**Kick-off: 3 inch FPV quadcopter**

Our hobby brand needs an entry-level quadcopter that new pilots fly through an analog camera and goggles. They will crash it, so repair matters as much as flight. A contract maker of small electronic goods will build 10,000 a year. We sell it without battery or receiver.

**Flight**
- Thrust of 1.6 N from each rotor.
- Packs of 2S or 3S, up to 12.6 V and 45 g; 302 W at full throttle.
- 0.06 h of lively flying on a 5 Wh pack.
- No more than 80 g without the pack.
- Within 200 x 200 mm in plan, propellers included.

**Must fit**
- Packs with an XT30 plug.
- Control electronics on the 25.5 x 25.5 mm hole pattern, and a video transmitter on 20 x 20 mm, so that common spares fit.
- A 14 mm wide camera with M2 side holes. The pilot sets it by hand from level to at least 35 degrees up, and it stays there.
- Video at 5.8 GHz, up to 200 mW.
- Two 2 mm aerial tubes for the customer's receiver.

**Use**
- Outdoors in dry weather, 0 to 40 °C.
- It should survive a 0.5 m drop.
- A broken arm is changed at home with simple hand tools, without soldering.
- The pilot can tell nose from tail at dusk.

**Cost and making**
Aim for USD 45 ex works, packed. Use sheet, bar and plastics that the maker already stocks; special stock brings minimum orders that this price can't carry. Its moulders hold no stiff plastic section under 1 mm, except in the last millimetre to an edge. Assembly is by hand.

---

**What the craft has to carry**

Four rotors at 1.6 N give 6.4 N. I plan for 71.6 g without the pack, so with a 45 g pack the craft weighs 1.14 N and has 5.6 times its weight in thrust. Full thrust is 6.4 / 0.1166 = 55 N for each kilogram carried, so the pack then presses on its seat with 0.045 x 55 = 2.5 N. The arms see 1.6 N at their tips. A 5 Wh pack over 0.06 h allows a mean of 83 W, so the 302 W is for bursts.

**Where four propellers leave room for a body**

The propellers are 76 mm across. Filling the 200 mm square would put the motors 175 mm apart on the diagonal. I choose 142 mm in a true X. The neighbouring axes are then 100.4 mm apart, the tips clear each other by 24 mm, and the plan is 176 mm square.

The blades turn level with the top deck, so the body has to be narrow. The rear tips pass the top plate by 2.2 mm and the antenna mount by 1.6 mm. Going closer would use up that gap. Going out to 175 mm lengthens each arm's free part from 52 to 69 mm, and it would bend 2.3 times as far.

**Arms that come off, in a sheet the maker stocks**

A one-piece frame saves screws, but needs a blank about 122 mm square and is scrap after one broken arm. Four separate arms nest in strips 13.6 mm wide and can be replaced singly.

Carbon sheet is the stiff choice, at about 55 GPa. The maker doesn't stock it, and the price can't carry a special order. Its phenolic laminate, at about 8 GPa, routes with the same small cutters. An arm 5.5 mm wide and 2.5 mm thick has a second moment of 5.5 x 2.5³ / 12 = 7.2 mm⁴, so its tip rises 1.6 x 52³ / (3 x 8000 x 7.2) = 1.3 mm at full thrust. In carbon it would be 0.2 mm.

The highest stress is at the outer root screw, where 4.9 mm of width is left: 1.6 x 55.5 / 5.1 = 17 MPa, if the plates carried nothing. The laminate takes about 120 MPa.

The arm roots are mitred, butt at the centre, and lie between the 1.5 mm bottom plate and a 1.5 mm clamp plate. Two M2 screws an arm run up into press nuts. Their holes are 2.1 mm, where the frame's other clearance holes are 2.2 mm, to keep the motors square.

**Fifteen millimetres for three boards**

Putting the transmitter behind the control boards would shorten the stack, but the leads and capacitor need the tail. I stack instead. From the bottom plate up:
- grommet foot 2.5 mm
- power board 1.0 mm
- headers 2.0 mm
- flight board 0.8 mm
- room for components and movement 2.7 mm
- transmitter board 1.0 mm
- spacers 5.0 mm

That is 15 mm, which sets the four posts. They are turned aluminium, 4 mm across and tapped M2 at both ends.

The 25.5 mm pattern is turned by 45 degrees. Set square, its holes would lie on the arms, 18.0 mm from the centre and only 2.5 mm from the outer arm screws, whose heads are 3.5 mm across. Turned, they fall between the arms, and the motor pads face the arms.

The two control boards are soldered into one unit by four headers. One header stands further out, so they go together one way only. Silicone grommets carry the unit.

**From 12.6 V to 1.6 N**

Moving enough air for 1.6 N through a 76 mm disc takes at least 1.6^1.5 / √(2 x 1.2 x 0.00454) = 19 W. At 45 % efficiency, fair for so small a propeller, that is 43 W at the shaft, or 12 mN m at 34,000 rpm. A bought 1104 motor of 4300 rpm/V gives 2.2 mN m/A, so 13 mN m at 6 A. It drives directly, with two 1.5 x 4 x 2 mm ball bearings and no gears. Four motors at 12.6 V and 6 A draw 302 W. 

Propellers are a wearing part, and 20,000 of each hand a year pay for moulds. Polycarbonate bends in a crash before it breaks. The 1 mm limit makes the outer blade 1.05 mm thick, 16 to 25 % of its chord, which costs thrust. A blade of about 0.3 g, centred 20 mm out, pulls outward with 0.0003 x 0.020 x 3560² = 76 N at full speed, about 8 MPa at its root.

A push fit on the shaft could slip or crack the hub. Two M2 screws, 2.5 mm from the axis, share the torque at 13 / (2 x 2.5) = 2.6 N each. A wall between their holes and the bore would be only about 0.6 mm thick, so a slot 1.2 mm wide joins them. The hub's two pockets span 45 degrees each; 60 would leave 0.8 mm between them and the holes.

**A camera that stays where it is set**

The camera hangs between two upright cheeks 16 mm apart, on its own M2 side screws with a 1 mm nylon washer on each side. Tightening the screws holds the tilt by friction; a toothed plate would add a part and fixed steps. The plates are notched at the nose, so the lens meets the top plate only at 40 degrees up. The cheeks stand in slots in both plates and need no screws of their own there.

**Pack, plug and aerials**

The pack lies on a rubber mat on the top plate, under a rubber band hooked round two transmitter spacers. The battery leads rise through a notch in the tail. A cable tie binds them and the capacitor to the bottom plate, so a pull on the plug doesn't reach the solder joints.

A soft TPU mount grips the rear posts and holds the antenna leaning back at 45 degrees, with a bore for each receiver tube. At 10,000 a year it is moulded, with slides for the leaning bores.

Small boards taped along the arms carry the motor phases and two lamps each, white in front and red behind.

**Building and repairing it**

The frame goes together first, then posts, motors and lamp boards. The control unit drops in with its leads already soldered. Next come the camera cage, antenna mount and antenna. The top deck lies upside down beside the craft while its two plugs are pushed on; both cables are long enough. It is then turned over and screwed down. Propellers go on last, after the motor test.

There are 54 M2 screws, all with a dry locking patch. Liquid thread lock would crack the propellers. To change an arm, the owner cuts two tape wraps, lifts the lamp board, takes out four motor and two root screws, loosens the other root screws and slides the arm out.

**Check against the brief**

- Thrust, 1.6 N a rotor: to be tested on 3S, where the torque margin is thin and the blades are thick. Missed on 2S: at 7.4 V the motor can't pass 7.4 x 4300 = 31,800 rpm, short of the 34,000 rpm it needs. The same 302 W from 2S would take 302 / 7.4 = 41 A, past the plug's 30 A peak. Question to the buyer: may the 1.6 N hold for 3S only?
- 12.6 V and 302 W: met in bursts only. The plug carries 24.5 A against 15 A continuous and 30 A peak, and the motors would overheat at steady full throttle. The flight board must cut the throttle back before the motors overheat, but has no such limit yet; how long a burst it may allow is to be measured before release. Protection against a short is missed: there is no fuse, so a short after a crash could set the pack alight. The red lead needs one at the plug. Its kind and rating have still to be worked out and tested, as it must pass 24.5 A bursts and bear the pull on the plug. The model doesn't have it yet, and it holds up the release.
- 0.06 h on 5 Wh: to be tested; it needs a mean of 83 W or less.
- Pack of 45 g: met; with all 2.5 N midway between the posts, the top plate's slotted waist sees at most 2.5 x 64.5 / 4 / 3.8 = 11 MPa, against 120 MPa.
- Mass: met by estimate, 71.6 g against 80 g, with the fuse still to be added.
- Plan size: met, 176 x 176 mm.
- XT30, hole patterns (25.5 and 20 mm), camera width (16 - 2 x 1 = 14 mm) and aerial tubes (2 mm, gripped in 1.8 mm TPU bores): met.
- Tilt: met, from 33 degrees down to 40 up. Whether it holds in a crash is to be tested.
- Video: to be tested. The transmitter chip's pins and the display chip's crystal frequency must be confirmed on the first boards.
- 0 to 40 °C: missed on the ground at full video power, otherwise to be tested. I estimate 149 °C in the transmitter's amplifier in still air at 25 °C, so long waits on the ground need a lower power step. At 40 °C it would be 164 °C, above the usual 150 °C limit of such chips, so the flight board must hold that step, over the data wire, whenever the motors stand still. That control is still to be written, and which step is cool enough is to be measured before release.
- 0.5 m drop: to be tested. The control unit has 0.86 mm of free travel downward, and I estimate it uses 0.7 mm.
- Arm change without soldering: met.
- Nose and tail at dusk: to be tested. Lamp colour tells them apart while the motors run, but the lamps sit on top of the arms, so the view from below must be checked. The motor phases feed the lamps, so they are dark when the craft is disarmed. The buyer has still to say whether that will do; if not, they need a feed from the 5 V rail.
- Stiff plastic of 1 mm or more: met in the hub, missed in the blades. In the propeller hub, 2.99 - 1.11 - 0.80 = 1.08 mm is left between the screw holes and the pockets, and about 1.05 mm beside the slot between holes and bore. A spin test must show that the slotted hub centres and holds. The blades' 1.05 mm is measured upright. Square to the blade, 30 mm out, it is 1.05 x cos 13° = 1.02 mm at mid-chord, but only about 0.97 mm at 1 mm from the trailing edge, where the blades must be thickened before the moulds are cut.
- USD 45: not costed; parts and labour must be priced before release. Stock laminate, separate nested arms, bought motors and friction tilt serve it.

The main doubt is the laminate frame. With about 8 g at its tip an arm rings near 60 Hz, low enough to disturb the flight control. If flight tests show that, carbon of the same thickness is the remedy, at a higher price. As special stock it would need the buyer's agreement first.

design.py (build123d, millimetres) builds the pieces and their assembly, and ends with product, the parts list, where each made piece names the folder of its shop programs. Its other words: bodies: what moves as one, the first standing still; joins: how the copies of a body hold; joints: a tree, each at 0 in the pose drawn; holds_by: the pair that keeps a setting, or hand, or load; stops: copies that meet at the end of a range; cables: drawn only; order: each copy with the way it comes from, and how far; show: about six seconds of the product at work; in_place: wound, tied or threaded where it sits; carries: the load of its use; yearly: how many are made in a year; spec: the ratings, loads, sizes and flows of such a product; drives: what moves each axis; tools: tool points with their payload; balances: it walks, flies, swims or balances. Part 1 of 2:

FILE: design.py
"""3 inch FPV quadcopter, 142 mm between opposite motors. The nose points to -y, the craft's left side to +x."""
from math import acos, atan2, cos, degrees, hypot, radians, sin, sqrt, tan

from build123d import *


# ---- Fasteners: M2 throughout
M2, M2_PITCH, M2_CLEAR = 2.0, 0.4, 2.2
HEAD_D, HEAD_H = 3.5, 1.3  # JIS B1111 pan head
NUT_FLATS, NUT_H = 4.0, 1.6  # ISO 4032
PRESS_NUT_D, PRESS_NUT_SHANK, PRESS_NUT_FLANGE_D, PRESS_NUT_FLANGE = 3.2, 1.4, 4.4, 1.0
KNURL_BITE, KNURL_TEETH = 0.2, 16  # on the diameter

PLATE_T, ARM_T, POST_H = 1.5, 2.5, 15.0
CLAMP_Z = HEAD_H
ARM_Z = CLAMP_Z + PLATE_T
DECK = ARM_Z + ARM_T  # top of the arms, underside of the bottom plate
POST_Z = DECK + PLATE_T
TOP_Z = POST_Z + POST_H
MAT_Z = TOP_Z + PLATE_T

MOTOR_R = 142 / 2
ARM_ANGLES = (135, 225, 45, 315)  # rear right, front right, rear left, front left
ARM_W, ROOT_W, PAD_W = 5.5, 7.0, 13.6
ARM_SCREWS = (7.0, 15.5)  # along the arm
ROOT_GAP, ARM_HOLE_D = 0.03, 2.1  # the mitred roots butt and the screws fit closely, so a motor strays 0.4 at most
FOOT_PCD, CLIP_RELIEF_D = 9.0, 4.5  # 1104 motor foot, 4 x M2
CLAMP_R = 19.0  # clamp plate
# Half outlines: (x, y, corner radius); a point on the centre line starts and ends those of the arm and the plates.
ARM_HALF = [(ROOT_GAP, 0, 0.5), (ROOT_GAP + ROOT_W / 2, ROOT_W / 2, 1), (17, ROOT_W / 2, 5), (20, ARM_W / 2, 5), (62.8, ARM_W / 2, 2),
            (66.8, PAD_W / 2, 2), (81.8, PAD_W / 2, 1.3), (76.6, 0, 2)]
NOSE = [(0, -36, 8.5), (9.85, -42.9, 1.5), (13.5, -19.3, 3)]
WAIST, LUG_R = 7.6, 2.7

POST_D, POST_X, POST_YS, POST_THREAD = 4.0, 9.0, (-25.0, 39.5), 6.0
PILLAR_CHAMFER, PILLAR_MOUTH_D = 0.2, 2.3
POSTS = [(side * POST_X, y) for y in POST_YS for side in (-1, 1)]
VTX_PITCH, VTX_Y = 20.0, -9.0  # 20 x 20 mm board pattern
LUG_Y = VTX_Y + VTX_PITCH / 2
VTX_HOLES = [(side * VTX_PITCH / 2, VTX_Y + end * VTX_PITCH / 2) for end in (-1, 1) for side in (-1, 1)]
STACK_R = 25.5 / sqrt(2)  # 25.5 x 25.5 mm board pattern, turned 45 degrees
STACK_HOLES = [(STACK_R, 0), (0, STACK_R), (-STACK_R, 0), (0, -STACK_R)]

LUG_X = VTX_PITCH / 2 + LUG_R
TOP_HALF = [*NOSE, (WAIST, -5.5, 4), (WAIST, LUG_Y - LUG_R, 0.8), (LUG_X, LUG_Y - LUG_R, 2.6), (LUG_X, LUG_Y + LUG_R, 2.6),
            (WAIST, LUG_Y + LUG_R, 0.8), (WAIST, 15.5, 20), (11.9, 42.8, 2.2), (4.3, 40.1, 2), (0, 35.9, 3)]
BOTTOM_HALF = [*NOSE, (11.6, -15.3, 1), (15.9, -11, 2), (13.9, -9, 0.8), (23, 0, 3.5), (13.9, 9, 0.8), (15.9, 11, 2), (11.3, 15.6, 2),
               (11.3, 41.8, 2.2), (5, 41.8, 2), (0, 39, 4)]
WINDOW_HALF = [(3.7, -34.8, 1.5), (5.5, -33, 1.5), (5.5, -28.3, 1.5)]
SLOT_W, SLOT_X = 1.7, 4.6
SLOTS = [(0, -22.5, 5), (0, 10.5, 34.3), *[(side * SLOT_X, *run) for side in (-1, 1) for run in ((-19.3, 0.6), (16.8, 34.3))]]  # x, from y, to y
TAIL_SLOT_X, TAIL_SLOT_W, TAIL_SLOT_YS = 4.8, 3.5, (22, 37.5)
TIE_Y, TIE_NOTCH_L, TIE_NECK = 30.0, 3.6, 3.8  # the lead tie sits in two notches of the strip between the tail slots

# ---- Camera and cheeks
CHEEK_GAP, TAB_Y, TAB_L, TAB_SLOT_W, TAB_SLOT_L = 16.0, -33.9, 6.4, 1.6, 7.5  # a tab's corners meet its slot's round ends
CHEEK_NIP = 0.04  # each shoulder stands this far over the posts' ends, so the plates clamp the cheek
CHEEK_X = (CHEEK_GAP + PLATE_T) / 2
CHEEK_NOSE, CHEEK_FRONT, CHEEK_BACK, CHEEK_HOLLOW = -45.4, -41.6, -28.0, 2.0
CHEEK_EYE, CHEEK_EYE_D, RELIEF_D = (-40.0, 3.8), 4.0, 1.6
CHEEK_Z = POST_Z + POST_H / 2
PIVOT_Y, PIVOT_Z, TILT = -36.0, POST_Z + 7.05, 25
CAMERA_W, CAMERA_H, CAMERA_FRONT, CAMERA_BACK, CAMERA_BOARD_T = 14.0, 13.0, 2.5, 2.0, 1.0  # 14 mm nano camera
CAMERA_RISE, CAMERA_THREAD, CHAMBER_W, LENS_SEAT = 0.5, 4.1, 5.0, 1.2
WASHER_D, WASHER_T = 4.0, (CHEEK_GAP - CAMERA_W) / 2  # between the camera and each cheek
SIGNAL_D, SIGNAL_PITCH, RELIEF_L, RELIEF_WALL = 0.6, 0.65, 4.0, 0.2  # the leads and their sleeve on the camera's back
LENS_D, LENS_FRONT, LENS_HEAD, LENS_THREAD_D, GLASS_D = 9.7, 7.6, 3.0, 7.0, 4.4
CAMERA_LEAD_Z = -CAMERA_BACK - CAMERA_BOARD_T - RELIEF_WALL - SIGNAL_D / 2
# The lens meets the nose notches of the top and the bottom plate at these tilts: 40 degrees up, 33 down.
NOTCH_Y = NOSE[0][1] - NOSE[0][2] * (hypot(1, (NOSE[0][1] - NOSE[1][1]) / NOSE[1][0]) - 1)
TILT_UP, TILT_DOWN = (round(degrees(acos(LENS_D / 2 / hypot(room, PIVOT_Y - NOTCH_Y)) - atan2(PIVOT_Y - NOTCH_Y, room)), 1)
                      for room in (TOP_Z - PIVOT_Z, PIVOT_Z - POST_Z))

# ---- Battery mat and band
MAT_T, DIAMOND, DIAMOND_PITCH, DIAMOND_DEEP, MAT_RIM, MAT_HOLE_D = 1.3, 1.25, 2.5, 0.3, 0.3, 3.9
MAT_HALF = [(0, -26.6, 2.2), (4.4, -21, 2.5), (8, -21.6, 2), (10.6, -23.2, 2), (13.6, -19.2, 2.5), (7.2, -5.5, 4), (7.2, 14, 20), (10.9, 36.4, 1)]
BAND_W, BAND_T, BAND_PITCH, BAND_X, BAND_LOOP_H = 5.0, 0.8, 9.0, 8.0, 3.0

# ---- Boards. The control unit is two boards soldered into one, and is changed as one.
GROMMET_D, GROMMET_NECK, GROMMET_LOW, GROMMET_HIGH, GROMMET_SLOT = 5.0, 3.0, 2.5, 2.7, 2.0
GROMMET_SQUEEZE = 0.5  # by the nut
POWER_T, POWER_FLAT, POWER_EDGE, EAR_R = 1.0, 15.2, 15.8, 3.8
POWER_Z = POST_Z + GROMMET_LOW
TAB_HALF_W, TAB_END = 8.7, 19.2  # battery tab
BATTERY_PAD, BATTERY_HOLE_D, CAPACITOR_PAD, CAPACITOR_HOLE_D = (6.0, 15.3), 1.9, (5.2, 17.9), 0.7
PHASE_PAD_R, PHASE_PAD_PITCH = 14.45, 2.4
POWER_TOP = POWER_Z + POWER_T
PROGRAM_X, PROGRAM_Y, PROGRAM_PITCH, PROGRAM_HOLE_D = 13.6, 2.9, 1.27, 0.6  # three programming holes for each motor controller
PROGRAM_HOLES = [[(side * PROGRAM_X, end * (PROGRAM_Y + k * PROGRAM_PITCH)) for k in (-1, 0, 1)] for side, end in ((-1, 1), (-1, -1), (1, 1), (1, -1))]
FLIGHT_T, FLIGHT_FLAT, FLIGHT_EDGE = 0.8, 12.9, 13.9
HEADER_PITCH, HEADER_H, HEADER_PIN, HEADER_TAIL, HEADER_HOLE_D, HEADER_PAD_D = 2.0, 2.0, 0.5, 1.3, 0.8, 1.3  # 2 mm pin header
# Place, turn and nets of the four headers. The rear one stands further out, so the boards go together one way only
HEADERS = [((0, -11), 0, ("VBAT", "VBAT")), ((0, 11.8), 0, ("GND", "GND")), ((11, 0), 90, ("MOTOR4", "MOTOR3")), ((-11, 0), 90, ("MOTOR2", "MOTOR1"))]
FLIGHT_Z = POWER_TOP + HEADER_H
# The Micro-B socket stands on a tongue over the rear right arm: the largest plug, 10.6 x 8.5, passes over that motor's leads
USB_ANGLE, USB_TONGUE_W, USB_TONGUE_END = ARM_ANGLES[0], 9.6, 16.6
SPACER_D, SPACER_H = 3.5, 5.0
VTX_T, VTX_W, VTX_EAR_R = 1.0, 20.6, 2.7
VTX_Z = TOP_Z - SPACER_H - VTX_T
LAMP_T, LAMP_W, LAMP_FROM, LAMP_TO, LAMP_PAD_PITCH, LAMP_PAD_IN, LEDS = 0.8, 4.8, 25.5, 51.5, 1.4, 2.2, (39.7, 44.0)
CAPACITOR_D, CAPACITOR_L, CAPACITOR_Y, CAPACITOR_LEG_D, CAPACITOR_LEG_PITCH, CAPACITOR_RISE = 6.3, 11.0, 24.5, 0.5, 2.5, 0.6
FOAM_W, FOAM_L, FOAM_T = 4.0, 9.0, 1.5  # foam tape under the capacitor
# Solder pads and sockets for the leads, in the craft's plan
FLIGHT_VTX_PADS = {"VBAT": (11.7, -5.9), "GND": (10.6, -7.4), "VIDEO": (9.4, -8.6), "DATA": (8.2, -9.9)}
RECEIVER_PADS = {"RX1": (9.8, 4.6), "TX1": (9.8, 6.4), "5V": (11.6, 4.4), "GND": (11.6, 6.2)}
CAMERA_PADS = {"5V": (2.8, -11.6), "GND": (4.5, -11.6), "VIDEO": (6.2, -11.6)}
VTX_SOCKET, COAX_SOCKET = (-3.2, 3.0), (-4.9, -18.6)  # the first opens aft near the board's edge, the second faces down
SH_PITCH, SH_W, SH_L, SH_H, SH_WALL, SH_DEEP, SH_GRIP = 1.0, 6.0, 4.25, 2.9, 0.5, 3.0, 2.0  # JST SH, 4 poles
UFL_BASE, UFL_BASE_T, UFL_D, UFL_H, UFL_MATED, UFL_TAIL, COAX_D = 2.6, 0.35, 2.0, 1.25, 2.4, 3.0, 1.1  # U.FL
PLUG_NIP = 0.04  # both plugs hold by friction

# ---- Motor: 1104, 4300 rpm/V, 9 slots and 12 magnets; heights from its foot
BELL_D, BELL_BOTTOM, BELL_SEAM, BELL_TOP, BELL_CHAMFER = 14.0, 4.0, 9.4, 12.5, 0.5
VENT_D, VENT_R = 1.6, 4.7
SHAFT_D, SHAFT_FROM, SHAFT_TO = 1.5, 0.3, 17.6
FOOT_H, FOOT_LUG_W, NECK_D, TUBE_D, TUBE_TOP = 2.0, 4.0, 6.4, 5.0, 9.6
STATOR_D, STATOR_H, STATOR_Z, SLOT_COUNT, TOOTH_W, YOKE_D, SHOE_T, SHOE_GAP, COIL_T = 11.0, 4.0, 4.8, 9, 1.0, 6.2, 0.45, 0.8, 0.5
RING_T, AIR_GAP, MAGNET_COUNT, MAGNET_ARC, MAGNET_H, CAP_SPIGOT, CAP_ROOF = 0.7, 0.2, 12, 24, 4.4, 0.4, 10.5
BEARING_D, BEARING_W, BEARING_ZS, RACE_IN, RACE_OUT = 4.0, 2.0, (1.4, 7.6), 2.2, 2.3  # 681X-ZZ, 1.5 x 4 x 2
SHIM_T, CLIP_T, CLIP_D, GROOVE_D = 0.2, 0.3, 3.0, 1.2
CLIP_Z = BEARING_ZS[0] - SHIM_T - CLIP_T
SLEEVE_W, SLEEVE_H, SLEEVE_Z, SLEEVE_FROM, SLEEVE_TO = 3.8, 1.5, 2.75, -6.8, -3.4
VOLTS, MOTOR_AMPS, NM_PER_AMP, LOADED_RPM = 12.6, 6.0, 0.0022, 34000

# ---- Propeller: 3 x 1.6 inch, three blades
HUB_D, HUB_H, HUB_EDGE_R, HUB_HOLE_PITCH = 9.8, 5.5, 0.3, 5.0
HUB_BORE, HUB_HOLE_D, HUB_LEAD_IN, HUB_SLOT_W = 1.55, 2.1, 0.3, 1.2  # T-mount: the 1.5 mm shaft centres the hub, and two M2 screws drive and hold it
HUB_POCKET_R, HUB_POCKET_W, HUB_POCKET_ARC, HUB_POCKET_DEEP = 2.85, 1.6, 45, 4.0
TIP_R, TIP_CORNER, CAMBER, EDGE_T = 38.0, 1.6, 0.035, 0.25
BLADE = [(2, 3.4, 4.6, -3.2, 0.9, 1.5), (6, 3.8, 4.8, -3.9, 0.8, 1.4), (10, 4.0, 5.0, -4.3, 0.9, 1.3), (14, 4.1, 5.1, -4.5, 1.3, 1.2),
         (18, 4.2, 5.1, -4.4, 1.9, 1.15), (22, 4.1, 5.1, -3.9, 2.5, 1.1), (26, 3.9, 4.9, -3.3, 2.9, 1.1), (30, 3.5, 4.7, -2.8, 3.2, 1.05),
         (34, 2.9, 4.4, -2.4, 3.4, 1.05), (38, 2.0, 4.1, -2.2, 3.4, 1.05), (42, 1.1, 3.8, -2.1, 3.4, 1.05)]
# The tapered tail and the round nose: distance in from the edge; share of what the blade is thicker there than at its trailing edge
BLADE_TAIL = [(-0.1, -0.14), (0, 0), (0.4, 0.56), (0.9, 0.94), (1.5, 1)]
BLADE_NOSE = [(1.3, 1), (0.7, 0.93), (0.25, 0.62), (0, 0.15), (-0.05, -0.05)]
PROP_ANGLES, PROP_HANDS = (149, 262, 158, 44), (-1, 1, 1, -1)  # hand 1 turns anticlockwise, seen from above

# ---- Wire wraps: along the arm, half width and height of the room over the arm
WRAP_T, WIRE_D = 0.15, 0.8
INNER_WRAP = [(20.5, 2.3, 3.3), (25, 2.5, 2.0), (29.5, 2.5, 1.8)]
OUTER_WRAP = [(47.2, 2.5, 1.8), (52, 2.5, 1.9), (64.2, 1.7, 3.5)]  # the tape laps itself from the second row on

# ---- Tail
MOUNT_H, MOUNT_SLEEVE_D, MOUNT_GRIP, MOUNT_LEAN, MOUNT_WEB = 6.5, 6.0, 0.3, 45, 2.0
SOCKET_Y, SOCKET_D = 52.3, 8.0
SOCKET_DEEP, SOCKET_FLOOR, COAX_HOLE_D = 11.0, 1.2, 3.0  # the socket is a closed collar for 8 mm
AERIAL_X, AERIAL_Y, AERIAL_D = 7.0, 44.2, 5.0
AERIAL_BORE, AERIAL_SPLAY = 1.8, 16  # through bores for a receiver's 2 mm aerial tubes; they stand in a V and pass inside the posts
ANTENNA_D, ANTENNA_SHOULDER, ANTENNA_NECK_D, ANTENNA_NECK, ANTENNA_TOP, WHIP_D, WHIP_TOP = 5.2, 8.9, 2.9, 10.9, 17.1, 0.7, 23.4
PLUG_W, PLUG_T, PLUG_L, PLUG_WALL, PLUG_DEEP, PLUG_BEVEL, PIN_PITCH, PIN_D = 10.2, 5.2, 13.5, 0.55, 7.0, 1.5, 5.0, 2.0  # XT30
PLUG_AT, PLUG_LEAN, PLUG_TURN, PLUG_SLEEVE_D, PLUG_SLEEVE_L, LEAD_D = (0, 49.8, DECK + 58.5), 18, 8, 3.4, 7.0, 2.3
LEAD_PITCH = LEAD_D + 0.1
GRIP_W, GRIP_FROM, GRIP_TO, GRIP_DEEP, GRIP_RIBS = 7.0, 1.0, 6.0, 0.25, 4  # ribbed finger hollows in the plug's broad faces
TIE_W, TIE_T, TIE_HEAD = 1.8, 0.8, 3.4
CAPACITOR_Z = POWER_TOP + CAPACITOR_RISE
LEAD_Z = CAPACITOR_Z + sqrt((CAPACITOR_D + LEAD_D) ** 2 - LEAD_PITCH**2) / 2  # the leads lie on the capacitor

DRAFT = 0.6  # degrees, on moulded walls
LOW = (Align.CENTER, Align.CENTER, Align.MIN)
HIGH = (Align.CENTER, Align.CENTER, Align.MAX)


def rounded(corners):
    """A face inside corners (x, y, radius)."""
    with BuildSketch(mode=Mode.PRIVATE) as sketch:
        with BuildLine():
            FilletPolyline(*[c[:2] for c in corners], radius=[c[2] for c in corners], close=True)
        make_face()
    return sketch.sketch


def both_sides(half):
    """The corners of a half outline and their mirror images in x = 0."""
    return [*half, *[(-x, y, r) for x, y, r in reversed(half) if x]]


def octagon(flat, edge, radius=0.0):
    """Corners of an octagon: flat from the centre along x and y, edge from the centre along the arms."""
    short = edge * sqrt(2) - flat
    return both_sides([(short, -flat, radius), (flat, -short, radius), (flat, short, radius), (short, flat, radius)])


def polar(r, angle, across=0.0):
    """The point r along a direction and across to its left."""
    a = radians(angle)
    return r * cos(a) - across * sin(a), r * sin(a) + across * cos(a)


def long_slots():
    with BuildSketch(mode=Mode.PRIVATE) as sketch:
        for x, start, end in SLOTS:
            with Locations((x, (start + end) / 2)):
                SlotOverall(end - start, SLOT_W, rotation=90)
    return sketch.sketch


def nose_openings():
    """The window over the camera and the slots for the cheeks' tabs."""
    with BuildSketch(mode=Mode.PRIVATE) as sketch:
        add(rounded(both_sides(WINDOW_HALF)))
        with Locations((-CHEEK_X, TAB_Y), (CHEEK_X, TAB_Y)):
            SlotOverall(TAB_SLOT_L, TAB_SLOT_W, rotation=90)
    return sketch.sketch


ARM_HOLES = [polar(r, angle) for angle in ARM_ANGLES for r in ARM_SCREWS]
HEADER_PINS = [(net, (x + polar(side * HEADER_PITCH / 2, turn)[0], y + polar(side * HEADER_PITCH / 2, turn)[1]))
               for (x, y), turn, nets in HEADERS for side, net in zip((-1, 1), nets)]


# ======== Frame
def make_arm():
    with BuildPart() as arm:
        with BuildSketch():
            add(rounded([*ARM_HALF, *[(x, -y, r) for x, y, r in reversed(ARM_HALF) if y]]))
            with Locations(*[(r, 0) for r in ARM_SCREWS]):
                Circle(ARM_HOLE_D / 2, mode=Mode.SUBTRACT)
            with Locations((MOTOR_R, 0)):
                Circle(CLIP_RELIEF_D / 2, mode=Mode.SUBTRACT)
                with PolarLocations(FOOT_PCD / 2, 4, 45):
                    Circle(M2_CLEAR / 2, mode=Mode.SUBTRACT)
        extrude(amount=ARM_T)
    return arm.part


def make_clamp_plate():
    """Squeezes the four arm roots against the bottom plate"""
    leg = ((CLAMP_R, -ROOT_W / 2, 3), (CLAMP_R, ROOT_W / 2, 3), (ROOT_W / 2, ROOT_W / 2, 6))
    with BuildPart() as plate:
        with BuildSketch():
            add(rounded([(*polar(along, angle, across), r) for angle in sorted(ARM_ANGLES) for along, across, r in leg]))
            with Locations(*ARM_HOLES):
                Circle(ARM_HOLE_D / 2, mode=Mode.SUBTRACT)
        extrude(amount=PLATE_T)
    return plate.part


def make_bottom_plate():
    with BuildPart() as plate:
        with BuildSketch():
            add(rounded(both_sides(BOTTOM_HALF)))
            add(nose_openings(), mode=Mode.SUBTRACT)
            with Locations(*[(side * TAIL_SLOT_X, sum(TAIL_SLOT_YS) / 2) for side in (-1, 1)]):
                SlotOverall(TAIL_SLOT_YS[1] - TAIL_SLOT_YS[0], TAIL_SLOT_W, rotation=90, mode=Mode.SUBTRACT)
            with Locations(*[(side * (TIE_NECK + TAIL_SLOT_W) / 2, TIE_Y) for side in (-1, 1)]):
                RectangleRounded(TAIL_SLOT_W, TIE_NOTCH_L, (TIE_NOTCH_L - TIE_W) / 2, mode=Mode.SUBTRACT)
            with Locations(*POSTS, *STACK_HOLES):
                Circle(M2_CLEAR / 2, mode=Mode.SUBTRACT)
            with Locations(*ARM_HOLES):
                Circle(PRESS_NUT_D / 2, mode=Mode.SUBTRACT)
        extrude(amount=PLATE_T)
    return plate.part


def make_top_plate():
    with BuildPart() as plate:
        with BuildSketch():
            add(rounded(both_sides(TOP_HALF)))
            add(nose_openings(), mode=Mode.SUBTRACT)
            add(long_slots(), mode=Mode.SUBTRACT)
            with Locations(*POSTS, *VTX_HOLES):
                Circle(M2_CLEAR / 2, mode=Mode.SUBTRACT)
        extrude(amount=PLATE_T)
    return plate.part


def make_camera_cheek():
    """Drawn flat: x is the craft's y, and y the height over the middle between the plates."""
    half, tab_end = POST_H / 2 + CHEEK_NIP, POST_H / 2 + PLATE_T - 0.1
    with BuildPart() as cheek:
        with BuildSketch():
            with BuildLine():
                ThreePointArc((CHEEK_FRONT, half), (CHEEK_NOSE, 0), (CHEEK_FRONT, -half))
                Polyline((CHEEK_FRONT, -half), (CHEEK_BACK, -half), (CHEEK_BACK, 1.5 - half))
                ThreePointArc((CHEEK_BACK, 1.5 - half), (CHEEK_BACK - CHEEK_HOLLOW, 0), (CHEEK_BACK, half - 1.5))
                Polyline((CHEEK_BACK, half - 1.5), (CHEEK_BACK, half), (CHEEK_FRONT, half))
            make_face()
            with Locations((TAB_Y, 0)):
                RectangleRounded(TAB_L, 2 * tab_end, 0.3)
                with GridLocations(TAB_L + RELIEF_D, 2 * half, 2, 2):  # reliefs for the cutter at the tabs' roots
                    Circle(RELIEF_D / 2, mode=Mode.SUBTRACT)
            with Locations(CHEEK_EYE):
                Circle(CHEEK_EYE_D / 2, mode=Mode.SUBTRACT)
            with Locations((PIVOT_Y, PIVOT_Z - CHEEK_Z)):
                Circle(M2_CLEAR / 2, mode=Mode.SUBTRACT)
        extrude(amount=PLATE_T)
    return cheek.part


def standoff(d, height):
    """A round pillar, drilled through and tapped M2 from both ends."""
    with BuildPart() as pillar:
        Cylinder(d / 2, height, align=LOW)
        chamfer(pillar.edges().filter_by(GeomType.CIRCLE), PILLAR_CHAMFER)
        Hole((M2 - M2_PITCH) / 2)
        with Locations(Plane.XY.offset(height), Plane.YX):
            CounterSinkHole(M2 / 2, PILLAR_MOUTH_D / 2, POST_THREAD, 90)
    return pillar.part


def make_post():
    return standoff(POST_D, POST_H)


def make_transmitter_spacer():
    return standoff(SPACER_D, SPACER_H)


# ======== Battery seat
def mat_outline():
    with BuildSketch(mode=Mode.PRIVATE) as sketch:
        add(rounded(both_sides(MAT_HALF)))
        add(long_slots(), mode=Mode.SUBTRACT)
        with Locations(*VTX_HOLES[:2]):  # the screw heads seat on the plate, level with the mat
            Circle(MAT_HOLE_D / 2, mode=Mode.SUBTRACT)
    return sketch.sketch


def make_battery_mat():
    outline = mat_outline()
    box, step = outline.bounding_box(), DIAMOND_PITCH / 2
    columns, rows = range(int(box.min.X / step), int(box.max.X / step) + 1), range(int(box.min.Y / step), int(box.max.Y / step) + 1)
    with BuildSketch(Plane.XY.offset(MAT_T)) as tread:
        with Locations(*[(i * step, j * step) for i in columns for j in rows if (i + j) % 2]):
            Rectangle(DIAMOND, DIAMOND, rotation=45)
        add(offset(outline, -MAT_RIM, mode=Mode.PRIVATE), mode=Mode.INTERSECT)
    with BuildPart() as mat:
        extrude(outline, amount=MAT_T, dir=(0, 0, 1))
        extrude([pit for pit in tread.sketch.faces() if pit.area > DIAMOND**2 / 4], amount=DIAMOND_DEEP, dir=(0, 0, -1), mode=Mode.SUBTRACT)
    return mat.part


def make_battery_band():
    """One rubber loop as it sits: twice across the mat, and round the spacer under each lug. Origin: between the lugs, under the top plate."""
    crown, low = PLATE_T + MAT_T, -BAND_LOOP_H
    with BuildPart() as band:
        for end in (-1, 1):
            with BuildSketch(Plane.XZ.offset(end * BAND_PITCH / 2)):
                add(rounded(both_sides([(BAND_X + BAND_T, low, 0.1), (BAND_X + BAND_T, crown + BAND_T, 0.8 + BAND_T)])))
                add(rounded(both_sides([(BAND_X, low - 1, 0.1), (BAND_X, crown, 0.8)])), mode=Mode.SUBTRACT)
            extrude(amount=BAND_W / 2, both=True)
        with BuildSketch(Plane.YZ):  # the runs gather toward the lugs
            for end in (-1, 1):
                edge = (BAND_PITCH + BAND_W) / 2
                Polygon((end * (edge + 0.5), 0.4), (end * (edge + 0.5), low - 0.3), (end * (edge - 3.5), low - 0.3), align=None)
        extrude(amount=2 * BAND_X, both=True, mode=Mode.SUBTRACT)
        with BuildSketch():  # and give way to them
            with Locations((-LUG_X, 0), (LUG_X, 0)):
                Rectangle(2 * (LUG_X - WAIST), 2 * LUG_R + 0.4)
        extrude(amount=PLATE_T + 0.2, mode=Mode.SUBTRACT)
        with BuildSketch(Plane.XY.offset(low)):
            SlotCenterToCenter(VTX_PITCH, SPACER_D + 2 * BAND_T)
            SlotCenterToCenter(VTX_PITCH, SPACER_D, mode=Mode.SUBTRACT)
            Rectangle(2 * BAND_X, 2 * SPACER_D, mode=Mode.SUBTRACT)
        extrude(amount=BAND_LOOP_H)
    return band.part


# ======== Propellers
def blade_points(row, share, hand):
    """A blade section's mean line, raised by that share of the thickness."""
    x, lead_y, lead_z, trail_y, trail_z, thick = row
    chord = lead_y - trail_y
    section = [*[(run / chord, full) for run, full in BLADE_TAIL], (0.5, 1), *[(1 - run / chord, full) for run, full in BLADE_NOSE]]
    return [(x, hand * (trail_y + t * chord), trail_z + t * (lead_z - trail_z) + 4 * CAMBER * chord * t * (1 - t) + share * (EDGE_T + full * (thick - EDGE_T)))
            for t, full in section]


def blade(hand):
    """The twisted aerofoil, lofted a little too wide and trimmed to the blade's plan."""
    sections = []
    for row in BLADE:
        upper, lower = blade_points(row, 0.5, hand), blade_points(row, -0.5, hand)
        with BuildLine(mode=Mode.PRIVATE) as section:
            Spline(*upper)
            Line(upper[-1], lower[-1])
            Spline(*reversed(lower))
            Line(lower[0], upper[0])
        sections.append(Face(section.wire()))
    rows = [row for row in BLADE if row[0] <= TIP_R]
    with BuildPart(mode=Mode.PRIVATE) as wing:
        loft(sections)
        with BuildSketch() as plan:
            with BuildLine():
                lead = Spline(*[(row[0], hand * row[1]) for row in rows])
                trail = Spline(*[(row[0], hand * row[3]) for row in rows])
                Line(lead @ 1, trail @ 1)
                Line(lead @ 0, trail @ 0)
            make_face()
            fillet(plan.vertices().sort_by(Axis.X)[-2:], TIP_CORNER)
            split(bisect_by=Plane.YZ.offset(BLADE[0][0] + 0.4))
        extrude(amount=2 * HUB_H, both=True, mode=Mode.INTERSECT)
    return wing.part


def propeller(hand):
    wing = blade(hand)
    with BuildPart() as prop:
        Cone(HUB_D / 2, HUB_D / 2 - HUB_H * tan(radians(DRAFT)), HUB_H, align=LOW, rotation=(0, 0, 60))
        fillet(prop.edges().sort_by(Axis.Z)[-1], HUB_EDGE_R)
        with PolarLocations(0, 3):
            add(wing)
        Cylinder(HUB_BORE / 2, HUB_H, align=LOW, mode=Mode.SUBTRACT)
        with GridLocations(HUB_HOLE_PITCH, 0, 2, 1):
            Cone(HUB_HOLE_D / 2 + HUB_H * tan(radians(DRAFT)), HUB_HOLE_D / 2, HUB_H, align=LOW, mode=Mode.SUBTRACT)
        Cone(HUB_BORE / 2 + HUB_LEAD_IN, HUB_BORE / 2, HUB_LEAD_IN, align=LOW, mode=Mode.SUBTRACT)
        with BuildSketch():  # opens the screw holes into the bore, as a wall between them would be too thin to mould
            Rectangle(HUB_HOLE_PITCH, HUB_SLOT_W)
        extrude(amount=HUB_H, taper=DRAFT, mode=Mode.SUBTRACT)
        with BuildSketch():
            for middle in (90, 270):
                SlotArc(Edge.make_circle(HUB_POCKET_R, start_angle=middle - HUB_POCKET_ARC / 2, end_angle=middle + HUB_POCKET_ARC / 2), HUB_POCKET_W)
        extrude(amount=HUB_POCKET_DEEP, taper=1, mode=Mode.SUBTRACT)
    return prop.part


def make_propeller_cw():
    return propeller(-1)


def make_propeller_ccw():
    return propeller(1)


# ======== Tail
def leaning(x, y, splay=0.0):
    """A plane through (x, y) on the mount's top whose normal leans back like the antenna, and toward +x by splay."""
    back, up, side = cos(radians(MOUNT_LEAN)), sin(radians(MOUNT_LEAN)), tan(radians(splay))
    return Plane((x, y, MOUNT_H), x_dir=(1, -side * back, -side * up), z_dir=(side, back, up))


SOCKET = leaning(0, SOCKET_Y)
AERIALS = [leaning(side * AERIAL_X, AERIAL_Y, side * AERIAL_SPLAY) for side in (-1, 1)]


def mount_bore(mouth, beyond, *steps):
    """A leaning hole of steps (diameter, depth), run on that far over the mount's top."""
    with BuildPart(mode=Mode.PRIVATE) as bore:
        for d, deep in steps:
            with BuildSketch(mouth.offset(-deep)):
                Circle(d / 2)
            extrude(amount=deep + beyond)
    return bore.part


def mount_bores(beyond):
    """For the antenna with its coax, and for the two aerial tubes."""
    return [mount_bore(SOCKET, beyond, (ANTENNA_D - MOUNT_GRIP, SOCKET_DEEP), (COAX_HOLE_D, SOCKET_DEEP + 2 * SOCKET_FLOOR)),
            *[mount_bore(mouth, beyond, (AERIAL_BORE, MOUNT_H / mouth.z_dir.Z + AERIAL_BORE)) for mouth in AERIALS]]


def make_antenna_mount():
    """Moulded with draft, since TPU can't be printed here"""
    with BuildPart() as mount:
        with BuildSketch(Plane.XY.offset(MOUNT_H)):
            with Locations((0, AERIAL_Y)):
                Rectangle(2 * AERIAL_X - AERIAL_D / 2, MOUNT_WEB, align=(Align.CENTER, Align.MIN))
                Rectangle(SOCKET_D, SOCKET_Y - AERIAL_Y, align=(Align.CENTER, Align.MIN))
            with Locations((0, SOCKET_Y)):
                Ellipse(SOCKET_D / 2, SOCKET_D / 2 / SOCKET.z_dir.Z)
        extrude(amount=SOCKET_DEEP + SOCKET_D, dir=-SOCKET.z_dir)
        split(bisect_by=SOCKET.offset(-SOCKET_DEEP - SOCKET_FLOOR))
        for mouth in AERIALS:
            with BuildSketch(Plane(mouth.origin)):
                Circle(AERIAL_D / 2)
            extrude(amount=MOUNT_H / mouth.z_dir.Z, dir=-mouth.z_dir)
        for d, taper, mode in ((MOUNT_SLEEVE_D, 1, Mode.ADD), (POST_D - MOUNT_GRIP, 0, Mode.SUBTRACT)):
            with BuildSketch():
                with Locations(*POSTS[2:]):
                    Circle(d / 2)
            extrude(amount=MOUNT_H, taper=taper, mode=mode)
        add(mount_bores(ANTENNA_D), mode=Mode.SUBTRACT)
    return mount.part


def turned(*profile):
    """A solid of revolution about z from (radius, z) corners."""
    with BuildPart(mode=Mode.PRIVATE) as part:
        with BuildSketch(Plane.XZ):
            Polygon(*profile, align=None)
        revolve(axis=Axis.Z)
    return part.part


def ring(inner_d, outer_d, bottom, top):
    return turned((inner_d / 2, bottom), (outer_d / 2, bottom), (outer_d / 2, top), (inner_d / 2, top))


def make_antenna_sleeve():
    """The copper sleeve in its shrink tube. Origin: where it leaves the mount."""
    return turned((0, -SOCKET_DEEP), (ANTENNA_D / 2 - 0.4, -SOCKET_DEEP), (ANTENNA_D / 2, 0.4 - SOCKET_DEEP), (ANTENNA_D / 2, ANTENNA_SHOULDER),
                  (ANTENNA_NECK_D / 2, ANTENNA_NECK), (ANTENNA_NECK_D / 2, ANTENNA_TOP), (ANTENNA_NECK_D / 2 - 0.4, ANTENNA_TOP),
                  (ANTENNA_NECK_D / 2 - 0.4, ANTENNA_NECK), (0, ANTENNA_NECK))


def make_antenna_whip():
    with BuildPart() as whip:
        with Locations((0, 0, ANTENNA_NECK)):
            Cylinder(WHIP_D / 2, WHIP_TOP - ANTENNA_NECK, align=LOW)
    return whip.part


def plug_section(inset):
    w, t, bevel = PLUG_W / 2 - inset, PLUG_T / 2 - inset, PLUG_BEVEL - inset / 2
    return rounded([(-w, -t, 0.3), (w - bevel, -t, 0.3), (w, bevel - t, 0.3), (w, t - bevel, 0.3), (w - bevel, t, 0.3), (-w, t, 0.3)])


def make_battery_plug():
    """XT30 male shell; the bevelled side is minus."""
    with BuildPart() as plug:
        extrude(plug_section(0), amount=PLUG_L, dir=(0, 0, 1))
        with BuildSketch(Plane.XY.offset(PLUG_L)):
            add(plug_section(PLUG_WALL))
        extrude(amount=-PLUG_DEEP, mode=Mode.SUBTRACT)
        with GridLocations(PIN_PITCH, 0, 2, 1):
            Hole(PIN_D / 2)
        pitch = (GRIP_TO - GRIP_FROM) / GRIP_RIBS
        with Locations((-PLUG_BEVEL / 2, 0, (GRIP_FROM + GRIP_TO) / 2)):
            with Locations(*[(0, side * PLUG_T / 2, (k - (GRIP_RIBS - 1) / 2) * pitch) for side in (-1, 1) for k in range(GRIP_RIBS)]):
                Box(GRIP_W, 2 * GRIP_DEEP, 0.7 * pitch, mode=Mode.SUBTRACT)
    return plug.part


def make_plug_pin():
    with BuildPart() as pin:
        Cylinder(PIN_D / 2, PLUG_L - 1, align=LOW)
        fillet(pin.edges().sort_by(Axis.Z)[-1], 0.6)
        with Locations((0, 0, PLUG_L - 1)):
            for turn in (0, 90):
                Box(0.3, PIN_D, 4, rotation=(0, 0, turn), align=HIGH, mode=Mode.SUBTRACT)
    return pin.part


def make_plug_sleeve():
    return turned((LEAD_D / 2, -PLUG_SLEEVE_L), (LEAD_D / 2 + 0.3, -PLUG_SLEEVE_L), (PLUG_SLEEVE_D / 2, -PLUG_SLEEVE_L / 2), (PLUG_SLEEVE_D / 2, 0), (LEAD_D / 2, 0))


# ======== Boards, bare
def make_power_board():
    with BuildPart() as board:
        with BuildSketch() as outline:
            add(rounded(octagon(POWER_FLAT, POWER_EDGE, 0.6)))
            with Locations((0, TAB_END - 5)):
                RectangleRounded(2 * TAB_HALF_W, 10, 1)
            for angle in (0, 90):
                SlotCenterToCenter(2 * STACK_R, 2 * EAR_R, rotation=angle)
            fillet([v for v in outline.vertices() if abs(min(abs(v.X), abs(v.Y)) - EAR_R) < 0.01 and abs(max(abs(v.X), abs(v.Y)) - POWER_FLAT) < 0.01], 0.6)
            with PolarLocations(STACK_R, 4):
                Circle(GROMMET_NECK / 2, mode=Mode.SUBTRACT)
                Rectangle(2 * EAR_R, GROMMET_SLOT, align=(Align.MIN, Align.CENTER), mode=Mode.SUBTRACT)
            for (x, y), d in ((BATTERY_PAD, BATTERY_HOLE_D), (CAPACITOR_PAD, CAPACITOR_HOLE_D)):
                with Locations((-x, y), (x, y)):
                    Circle(d / 2, mode=Mode.SUBTRACT)
            with Locations(*[at for _, at in HEADER_PINS]):
                Circle(HEADER_HOLE_D / 2, mode=Mode.SUBTRACT)
            with Locations(*[at for row in PROGRAM_HOLES for at in row]):
                Circle(PROGRAM_HOLE_D / 2, mode=Mode.SUBTRACT)
        extrude(amount=POWER_T)
    return board.part


def make_flight_board():
    root, corners = FLIGHT_FLAT * sqrt(2) - USB_TONGUE_W / 2, octagon(FLIGHT_FLAT, FLIGHT_EDGE, 0.5)
    tongue = [(*polar(along, USB_ANGLE, side * USB_TONGUE_W / 2), 0.6) for along, side in ((root, -1), (USB_TONGUE_END, -1), (USB_TONGUE_END, 1), (root, 1))]
    with BuildPart() as board:
        with BuildSketch():
            add(rounded([*corners[:4], *tongue, *corners[6:]]))
            with Locations(*[at for _, at in HEADER_PINS]):
                Circle(HEADER_HOLE_D / 2, mode=Mode.SUBTRACT)
        extrude(amount=FLIGHT_T)
    return board.part


def make_transmitter_board():
    with BuildPart() as board:
        with BuildSketch() as outline:
            with Locations((0, VTX_Y)):
                Rectangle(VTX_W, VTX_PITCH)
                with GridLocations(0, VTX_PITCH, 1, 2):
                    SlotCenterToCenter(VTX_PITCH, 2 * VTX_EAR_R)
            fillet([v for v in outline.vertices() if abs(abs(v.X) - VTX_W / 2) < 0.01], 1.5)
            with Locations(*VTX_HOLES):
                Circle(M2_CLEAR / 2, mode=Mode.SUBTRACT)
        extrude(amount=VTX_T)
    return board.part


def lamp_board():
    """Carries the three phases along the arm. x runs from the craft's centre."""
    with BuildPart() as board:
        with BuildSketch():
            with Locations(((LAMP_FROM + LAMP_TO) / 2, 0)):
                RectangleRounded(LAMP_TO - LAMP_FROM, LAMP_W, 0.5)
        extrude(amount=LAMP_T)
    return board.part


def make_front_lamp_board():
    return lamp_board()


def make_rear_lamp_board():
    return lamp_board()


def make_board_header():
    """Spaces the two control boards. Its pins are soldered through both, from outside"""
    with BuildPart() as header:
        Box(2 * HEADER_PITCH, HEADER_PITCH, HEADER_H, align=LOW)
        chamfer(header.edges().filter_by(Axis.Z), 0.3)
        with Locations(*[(side * HEADER_PITCH / 2, 0, HEADER_H / 2) for side in (-1, 1)]):
            Box(HEADER_PIN, HEADER_PIN, HEADER_H + 2 * HEADER_TAIL)
        chamfer([edge for end in (0, -1) for edge in header.edges().group_by(Axis.Z)[end]], 0.15)
    return header.part


def sh_nose(nip=0.0):
    """What of the plug enters the socket, keyed by a groove. Origin: the mouth's middle, on the board."""
    with BuildPart(mode=Mode.PRIVATE) as nose:
        with BuildSketch(Plane.XZ):
            with Locations((0, SH_H / 2)):
                Rectangle(SH_W - 2 * SH_WALL + nip, SH_H - 2 * SH_WALL + nip)
            with Locations((0, SH_WALL)):
                Rectangle(SH_PITCH, SH_WALL, mode=Mode.SUBTRACT)
        extrude(amount=SH_DEEP)
    return nose.part


def make_transmitter_socket():
    with BuildPart() as socket:
        Box(SH_W, SH_L, SH_H, align=(Align.CENTER, Align.MAX, Align.MIN))
        add(sh_nose(), mode=Mode.SUBTRACT)
    return socket.part


def make_transmitter_plug():
    with BuildPart() as plug:
        add(sh_nose(PLUG_NIP))
        with Locations((0, 0, SH_H / 2)):
            Box(SH_W - 2 * SH_WALL, SH_GRIP, SH_H - 0.1, align=(Align.CENTER, Align.MIN, Align.CENTER))
    return plug.part


def make_coax_socket():
    with BuildPart() as socket:
        Box(UFL_BASE, UFL_BASE, UFL_BASE_T, align=LOW)
        Cylinder(UFL_D / 2, UFL_H, align=LOW)
        chamfer(socket.edges().sort_by(Axis.Z)[-1], 0.1)
    return socket.part


def make_coax_plug():
    """Its crimp points along y. z = 0 is the board's face."""
    with BuildPart() as plug:
        with Locations((0, 0, UFL_BASE_T)):
            Cylinder(UFL_BASE / 2, UFL_MATED - UFL_BASE_T, align=LOW)
        with Locations((0, 0, UFL_MATED)):
            Box(COAX_D + 0.3, UFL_TAIL, COAX_D + 0.3, align=(Align.CENTER, Align.MIN, Align.MAX))
        Cylinder((UFL_D - PLUG_NIP) / 2, UFL_H, align=LOW, mode=Mode.SUBTRACT)
    return plug.part


def make_grommet():
    r, neck, top = GROMMET_D / 2, GROMMET_NECK / 2, GROMMET_LOW + POWER_T + GROMMET_HIGH
    return turned((M2 / 2 + 0.05, 0), (r - 0.4, 0), (r, 0.4), (r, GROMMET_LOW), (neck, GROMMET_LOW), (neck, GROMMET_LOW + POWER_T),
                  (r, GROMMET_LOW + POWER_T), (r, top - 0.4), (r - 0.4, top), (M2 / 2 + 0.05, top))


def make_capacitor():
    """Lies behind the power board on its bent legs. z = 0 is the board's top"""
    x, y = CAPACITOR_PAD
    with BuildPart() as capacitor:
        with BuildSketch(Plane.XZ.offset(-CAPACITOR_Y)):
            with Locations((0, CAPACITOR_RISE)):
                Circle(CAPACITOR_D / 2)
        extrude(amount=-CAPACITOR_L)
        fillet(capacitor.edges().filter_by(GeomType.CIRCLE), 0.5)
        for side in (-1, 1):
            root = side * CAPACITOR_LEG_PITCH / 2
            with BuildLine() as leg:
                FilletPolyline((root, CAPACITOR_Y + 0.5, CAPACITOR_RISE), (root, CAPACITOR_Y - 1.2, CAPACITOR_RISE), (side * x, CAPACITOR_Y - 3.5, CAPACITOR_RISE),
                               (side * x, y, CAPACITOR_RISE), (side * x, y, -POWER_T - 0.5), radius=0.5)
            with BuildSketch(Plane((root, CAPACITOR_Y + 0.5, CAPACITOR_RISE), z_dir=(0, -1, 0))):
                Circle(CAPACITOR_LEG_D / 2)
            sweep(path=leg.wire())
    return capacitor.part


def make_capacitor_pad():
    """Foam tape as the capacitor dents it. z = 0 is the bottom plate's top"""
    with BuildPart() as pad:
        with BuildSketch(Plane.XZ.offset(-CAPACITOR_Y - CAPACITOR_L / 2)):
            Rectangle(FOAM_W, FOAM_T, align=(Align.CENTER, Align.MIN))
            with Locations((0, CAPACITOR_Z - POST_Z)):
                Circle(CAPACITOR_D / 2, mode=Mode.SUBTRACT)
        extrude(amount=FOAM_L / 2, both=True)
    return pad.part


def belt(circles, grow):
    """The face inside a band drawn tight round circles (x, y, radius), which are given anticlockwise, and grown by that much."""
    runs = []
    for (x, y, r), (to_x, to_y, to_r) in zip(circles, circles[1:] + circles[:1]):
        outward = degrees(atan2(to_y - y, to_x - x) - acos((r - to_r) / hypot(to_x - x, to_y - y)))
        runs.append([Vector(cx, cy) + Vector(polar(cr + grow, outward)) for cx, cy, cr in ((x, y, r), (to_x, to_y, to_r))])
    with BuildSketch(mode=Mode.PRIVATE) as sketch:
        with BuildLine():
            for (start, end), (onward, _) in zip(runs, runs[1:] + runs[:1]):
                Line(start, end)
                if (onward - end).length > 0.001:
                    TangentArc(end, onward, tangent=end - start)
        make_face()
    return sketch.sketch


def make_lead_tie():
    """Binds both battery leads and the capacitor to the bottom plate, so that a pull on the plug ends in the frame. z = 0 is the floor"""
    half = [(TIE_NECK / 2, DECK, 0), (0, CAPACITOR_Z, CAPACITOR_D / 2), (LEAD_PITCH / 2, LEAD_Z, LEAD_D / 2)]
    bound = [*half, *[(-x, z, r) for x, z, r in reversed(half)]]
    with BuildPart() as tie:
        with BuildSketch(Plane.XZ):
            add(belt(bound, TIE_T))
            with Locations((-CAPACITOR_D / 2, CAPACITOR_Z)):
                Rectangle(TIE_HEAD, TIE_HEAD, align=(Align.MAX, Align.CENTER))
            add(belt(bound, 0), mode=Mode.SUBTRACT)
        extrude(amount=TIE_W / 2, both=True)
    return tie.part


def wrap(rows, lap=0):
    """Tape round the arm and what lies on it; from row lap on, it lies double. z = 0 is the arm's top."""
    layers = [(rows, WRAP_T, Mode.ADD), *[(rows[lap:], 2 * WRAP_T, Mode.ADD)] * bool(lap), (rows, 0, Mode.SUBTRACT)]
    with BuildPart() as tape:
        for run, grow, mode in layers:
            for along, half, high in run:
                with BuildSketch(Plane.YZ.offset(along)):
                    side = ARM_W / 2 + grow
                    add(rounded(both_sides([(side, -ARM_T - grow, 0.02 + grow), (side, 0.3, 0.5 + grow), (half + grow, high + grow, 0.5 + grow)])))
            loft(ruled=True, mode=mode)
        with Locations((0, 0, -ARM_T)):
            add(make_arm(), mode=Mode.SUBTRACT)
    return tape.part


def make_inner_wrap():
    return wrap(INNER_WRAP)


def make_outer_wrap():
    return wrap(OUTER_WRAP, lap=1)


# ======== Motor, a bought unit. Its leads leave toward -x.
def make_motor_base():
    with BuildPart() as base:
        with BuildSketch():
            Circle(NECK_D / 2 + 0.8)
            for angle in (45, 135):
                SlotCenterToCenter(FOOT_PCD, FOOT_LUG_W, rotation=angle)
            with PolarLocations(FOOT_PCD / 2, 4, 45):
                Circle(M2 / 2, mode=Mode.SUBTRACT)
        extrude(amount=FOOT_H)
        Cylinder(NECK_D / 2 - 0.4, STATOR_Z, align=LOW)
        Cylinder(TUBE_D / 2, TUBE_TOP, align=LOW)
        Hole(BEARING_D / 2 - 0.4)
        Cylinder(BEARING_D / 2, BEARING_ZS[0] + BEARING_W, align=LOW, mode=Mode.SUBTRACT)
        with Locations((0, 0, BEARING_ZS[1])):
            Cylinder(BEARING_D / 2, BEARING_W, align=LOW, mode=Mode.SUBTRACT)
    return base.part


def make_motor_stator():
    """The stack of 0.2 mm laminations"""
    with BuildPart() as stator:
        with BuildSketch(Plane.XY.offset(STATOR_Z)):
            Circle(STATOR_D / 2)
            Circle(STATOR_D / 2 - SHOE_T, mode=Mode.SUBTRACT)
            with PolarLocations(STATOR_D / 2, SLOT_COUNT, 180 / SLOT_COUNT):
                Rectangle(2, SHOE_GAP, mode=Mode.SUBTRACT)
            with PolarLocations(0, SLOT_COUNT):
                Rectangle(STATOR_D / 2 - SHOE_T / 2, TOOTH_W, align=(Align.MIN, Align.CENTER))
            Circle(YOKE_D / 2)
            Circle(TUBE_D / 2, mode=Mode.SUBTRACT)
        extrude(amount=STATOR_H)
    return stator.part

def make_motor_winding():
    """Nine coils and the wires that link them under the stack"""
    start, end = YOKE_D / 2 + 0.1, STATOR_D / 2 - SHOE_T - 0.2
    with BuildPart() as winding:
        for angle in range(0, 360, 360 // SLOT_COUNT):
            with BuildSketch(Plane((*polar(start, angle), 0), x_dir=(*polar(1, angle + 90), 0), z_dir=(*polar(1, angle), 0))):
                with Locations((0, STATOR_Z + STATOR_H / 2)):
                    RectangleRounded(TOOTH_W + 2 * COIL_T, STATOR_H + 3 * COIL_T, COIL_T + 0.2)
                    Rectangle(TOOTH_W, STATOR_H, mode=Mode.SUBTRACT)
            extrude(amount=end - start)
        add(ring(2 * start + 0.4, 2 * end - 0.6, SLEEVE_Z + SLEEVE_H / 2, STATOR_Z - COIL_T))
    return winding.part


def make_lead_sleeve():
    with BuildPart() as sleeve:
        with BuildSketch(Plane.YZ.offset(SLEEVE_FROM)):
            with Locations((0, SLEEVE_Z)):
                SlotOverall(SLEEVE_W, SLEEVE_H)
                SlotOverall(SLEEVE_W - 0.5, SLEEVE_H - 0.5, mode=Mode.SUBTRACT)
        extrude(amount=SLEEVE_TO - SLEEVE_FROM)
    return sleeve.part


def make_bell_ring():
    return ring(BELL_D - 2 * RING_T, BELL_D, BELL_BOTTOM, BELL_SEAM)


def make_magnet():
    with BuildPart() as magnet:
        with BuildSketch(Plane.XZ):
            with Locations((STATOR_D / 2 + AIR_GAP, BELL_SEAM - CAP_SPIGOT)):
                Rectangle((BELL_D - STATOR_D) / 2 - RING_T - AIR_GAP, MAGNET_H, align=(Align.MIN, Align.MAX))
        revolve(axis=Axis.Z, revolution_arc=MAGNET_ARC)
    return magnet.part


def make_bell_cap():
    r, spigot = BELL_D / 2, BELL_D / 2 - RING_T
    with BuildPart() as cap:
        add(turned((SHAFT_D / 2, TUBE_TOP), (RACE_IN / 2, TUBE_TOP), (RACE_IN / 2 + 0.2, CAP_ROOF), (spigot - 0.6, CAP_ROOF), (spigot - 0.6, BELL_SEAM - CAP_SPIGOT),
                   (spigot, BELL_SEAM - CAP_SPIGOT), (spigot, BELL_SEAM), (r - 0.2, BELL_SEAM), (r, BELL_SEAM + 0.2), (r, BELL_TOP - BELL_CHAMFER),
                   (r - BELL_CHAMFER, BELL_TOP), (SHAFT_D / 2, BELL_TOP)))
        with BuildSketch(Plane.XY.offset(CAP_ROOF)):
            with PolarLocations(HUB_HOLE_PITCH / 2, 4):
                Circle(M2 / 2)
            with PolarLocations(VENT_R, 4, 45):
                Circle(VENT_D / 2)
        extrude(amount=BELL_TOP - CAP_ROOF, mode=Mode.SUBTRACT)
    return cap.part


def make_motor_shaft():
    r = SHAFT_D / 2
    return turned((0, SHAFT_FROM), (r, SHAFT_FROM), (r, CLIP_Z), (GROOVE_D / 2, CLIP_Z), (GROOVE_D / 2, CLIP_Z + CLIP_T), (r, CLIP_Z + CLIP_T),
                  (r, SHAFT_TO - 0.3), (r - 0.3, SHAFT_TO), (0, SHAFT_TO))


def make_bearing_outer():
    """Outer ring, balls and shields as one ring"""
    return ring(RACE_OUT, BEARING_D, 0, BEARING_W)


def make_bearing_inner():
    return ring(SHAFT_D, RACE_IN, 0, BEARING_W)


def make_shaft_shim():
    return ring(SHAFT_D, RACE_IN, CLIP_Z + CLIP_T, BEARING_ZS[0])


def make_shaft_clip():
    with BuildPart() as clip:
        add(ring(GROOVE_D, CLIP_D, CLIP_Z, CLIP_Z + CLIP_T))
        Box(CLIP_D, GROOVE_D - 0.2, 2 * CLIP_D, align=(Align.MIN, Align.CENTER, Align.CENTER), mode=Mode.SUBTRACT)
    return clip.part


# ======== Camera, a bought unit. It looks along z, and turns about x.
def make_camera_case():
    with BuildPart() as case:
        with BuildSketch(Plane.XY.offset(-CAMERA_BACK)):
            with Locations((0, CAMERA_RISE)):
                RectangleRounded(CAMERA_W, CAMERA_H, 1.5)
        extrude(amount=CAMERA_BACK + CAMERA_FRONT)
        Cylinder(LENS_THREAD_D / 2 + 0.8, LENS_FRONT - LENS_HEAD - 0.6, align=LOW)
        Box(CHAMBER_W, CHAMBER_W, 2 * CAMERA_BACK, mode=Mode.SUBTRACT)
        with Locations((0, 0, LENS_SEAT)):
            Cylinder(LENS_THREAD_D / 2, LENS_FRONT, align=LOW, mode=Mode.SUBTRACT)
        with Locations(Plane.YZ.offset(CAMERA_W / 2), Plane.ZY.offset(CAMERA_W / 2)):
            Hole(M2 / 2, CAMERA_THREAD)
    return case.part


def make_camera_lens():
    r, neck = LENS_D / 2, LENS_FRONT - LENS_HEAD
    return turned((1.5, LENS_SEAT), (LENS_THREAD_D / 2, LENS_SEAT), (LENS_THREAD_D / 2, neck), (r, neck), (r, LENS_FRONT - 0.3), (r - 0.3, LENS_FRONT),
                  (r - 1, LENS_FRONT), (r - 1.2, LENS_FRONT - 0.4), (GLASS_D / 2, LENS_FRONT - 0.7), (GLASS_D / 2, LENS_FRONT - 2), (1.5, LENS_FRONT - 2))


def make_lens_glass():
    with BuildPart() as glass:
        with BuildSketch(Plane.XZ):
            with BuildLine():
                Polyline((0, LENS_FRONT - 0.1), (0, LENS_FRONT - 2), (GLASS_D / 2, LENS_FRONT - 2), (GLASS_D / 2, LENS_FRONT - 0.7))
                TangentArc((0, LENS_FRONT - 0.1), (GLASS_D / 2, LENS_FRONT - 0.7), tangent=(1, 0))
            make_face()
        revolve(axis=Axis.Z)
    return glass.part


def make_camera_board():
    with BuildPart() as board:
        with BuildSketch(Plane.XY.offset(-CAMERA_BACK)):
            with Locations((0, CAMERA_RISE)):
                RectangleRounded(CAMERA_W, CAMERA_H, 1)
        extrude(amount=-CAMERA_BOARD_T)
        with Locations((0, 0, -CAMERA_BACK)):  # the image sensor
            Box(4.6, 4.2, 0.7, align=LOW)
    return board.part


def make_camera_lead_sleeve():
    """Holds the three leads along the tilt axis, so that tilting doesn't bend them at their pads"""
    wide = 2 * SIGNAL_PITCH + SIGNAL_D
    with BuildPart() as sleeve:
        with BuildSketch(Plane.YZ):
            with Locations((0, CAMERA_LEAD_Z)):
                RectangleRounded(wide + 2 * RELIEF_WALL, SIGNAL_D + 2 * RELIEF_WALL, 0.3)
                SlotOverall(wide, SIGNAL_D, mode=Mode.SUBTRACT)
        extrude(amount=RELIEF_L / 2, both=True)
    return sleeve.part


def make_camera_washer():
    return ring(M2_CLEAR, WASHER_D, 0, WASHER_T)


# ======== Fasteners
def screw(length):
    with BuildPart() as part:
        Cylinder(HEAD_D / 2, HEAD_H, align=LOW)
        fillet(part.edges().sort_by(Axis.Z)[-1], 0.7)
        Cylinder(M2 / 2, length, align=HIGH)
        chamfer(part.edges().sort_by(Axis.Z)[0], 0.25)
        for plane in (Plane.XZ, Plane.YZ):  # cross recess
            with BuildSketch(plane):
                Polygon((-1.15, HEAD_H), (-0.4, 0.2), (0.4, 0.2), (1.15, HEAD_H), align=None)
            extrude(amount=0.27, both=True, mode=Mode.SUBTRACT)
    return part.part


def make_screw_3():
    return screw(3)


def make_screw_4():
    return screw(4)


def make_screw_4_5():
    return screw(4.5)


def make_screw_6():
    return screw(6)


def make_screw_7_5():
    return screw(7.5)


def make_screw_9():
    return screw(9)


def make_board_nut():
    with BuildPart() as nut:
        with BuildSketch():
            RegularPolygon(NUT_FLATS / 2, 6, major_radius=False)
        extrude(amount=NUT_H)
        flat, corner = NUT_FLATS / 2, NUT_FLATS / 2 + 0.4
        add(turned((M2 / 2, 0), (flat, 0), (corner, 0.3), (corner, NUT_H - 0.3), (flat, NUT_H), (M2 / 2, NUT_H)), mode=Mode.INTERSECT)
    return nut.part


def make_press_nut():
    """Its knurled shank bites into the plate; z = 0 is the underside of the flange."""
    crest, root = (PRESS_NUT_D + KNURL_BITE) / 2, (PRESS_NUT_D - KNURL_BITE) / 2
    with BuildPart() as nut:
        with BuildSketch():
            Polygon(*[polar(root if k % 2 else crest, k * 180 / KNURL_TEETH) for k in range(2 * KNURL_TEETH)], align=None)
        extrude(amount=0.4 - PRESS_NUT_SHANK)
        Cylinder(root - 0.05, PRESS_NUT_SHANK, align=HIGH)  # pilot
        Cylinder(PRESS_NUT_FLANGE_D / 2, PRESS_NUT_FLANGE, align=LOW)
        Hole(M2 / 2)
    return nut.part


# ======== Places
ARMS = [Location((0, 0, DECK), (0, 0, angle)) for angle in ARM_ANGLES]
MOTORS = [arm * Pos(MOTOR_R, 0, 0) for arm in ARMS]
ROTORS = [Location((*polar(MOTOR_R, arm), DECK), (0, 0, turn)) for arm, turn in zip(ARM_ANGLES, PROP_ANGLES)]
CAMERA = Location((0, PIVOT_Y, PIVOT_Z), (90 - TILT, 0, 0))
MOUNT = Pos(0, 0, TOP_Z - MOUNT_H)
ANTENNA = MOUNT * SOCKET.location
PLUG = Location(PLUG_AT, (PLUG_LEAN, 0, PLUG_TURN))
PINS = [PLUG * Pos(side * PIN_PITCH / 2, 0, 0) for side in (-1, 1)]  # plus, minus
UPWARD = Rot(180, 0, 0)  # what goes in from below
VTX_PLUG, COAX_PLUG = Pos(*VTX_SOCKET, VTX_Z + VTX_T), Pos(*COAX_SOCKET, VTX_Z) * UPWARD

if __name__ == "__main__":
    arm, cheek, post, spacer = make_arm(), make_camera_cheek(), make_post(), make_transmitter_spacer()
    cw, ccw, front_lamp, rear_lamp = make_propeller_cw(), make_propeller_ccw(), make_front_lamp_board(), make_rear_lamp_board()
    base, stator, winding, sleeve = make_motor_base(), make_motor_stator(), make_motor_winding(), make_lead_sleeve()
    bell, cap, magnet, shaft, shim, clip = make_bell_ring(), make_bell_cap(), make_magnet(), make_motor_shaft(), make_shaft_shim(), make_shaft_clip()
    outer, inner, inner_wrap, outer_wrap = make_bearing_outer(), make_bearing_inner(), make_inner_wrap(), make_outer_wrap()
    grommet, nut, press_nut, header, washer = make_grommet(), make_board_nut(), make_press_nut(), make_board_header(), make_camera_washer()
    pin, pin_sleeve = make_plug_pin(), make_plug_sleeve()
    screw_3, screw_4, screw_4_5 = make_screw_3(), make_screw_4(), make_screw_4_5()
    screw_6, screw_7_5, screw_9 = make_screw_6(), make_screw_7_5(), make_screw_9()
    assembly = Compound(children=[
        Pos(0, 0, DECK) * make_bottom_plate(),  # Bottom plate-1
        Pos(0, 0, CLAMP_Z) * make_clamp_plate(),  # Clamp plate-1
        Pos(0, 0, TOP_Z) * make_top_plate(),  # Top plate-1
        *[place * Pos(0, 0, -ARM_T) * arm for place in ARMS],  # Arm
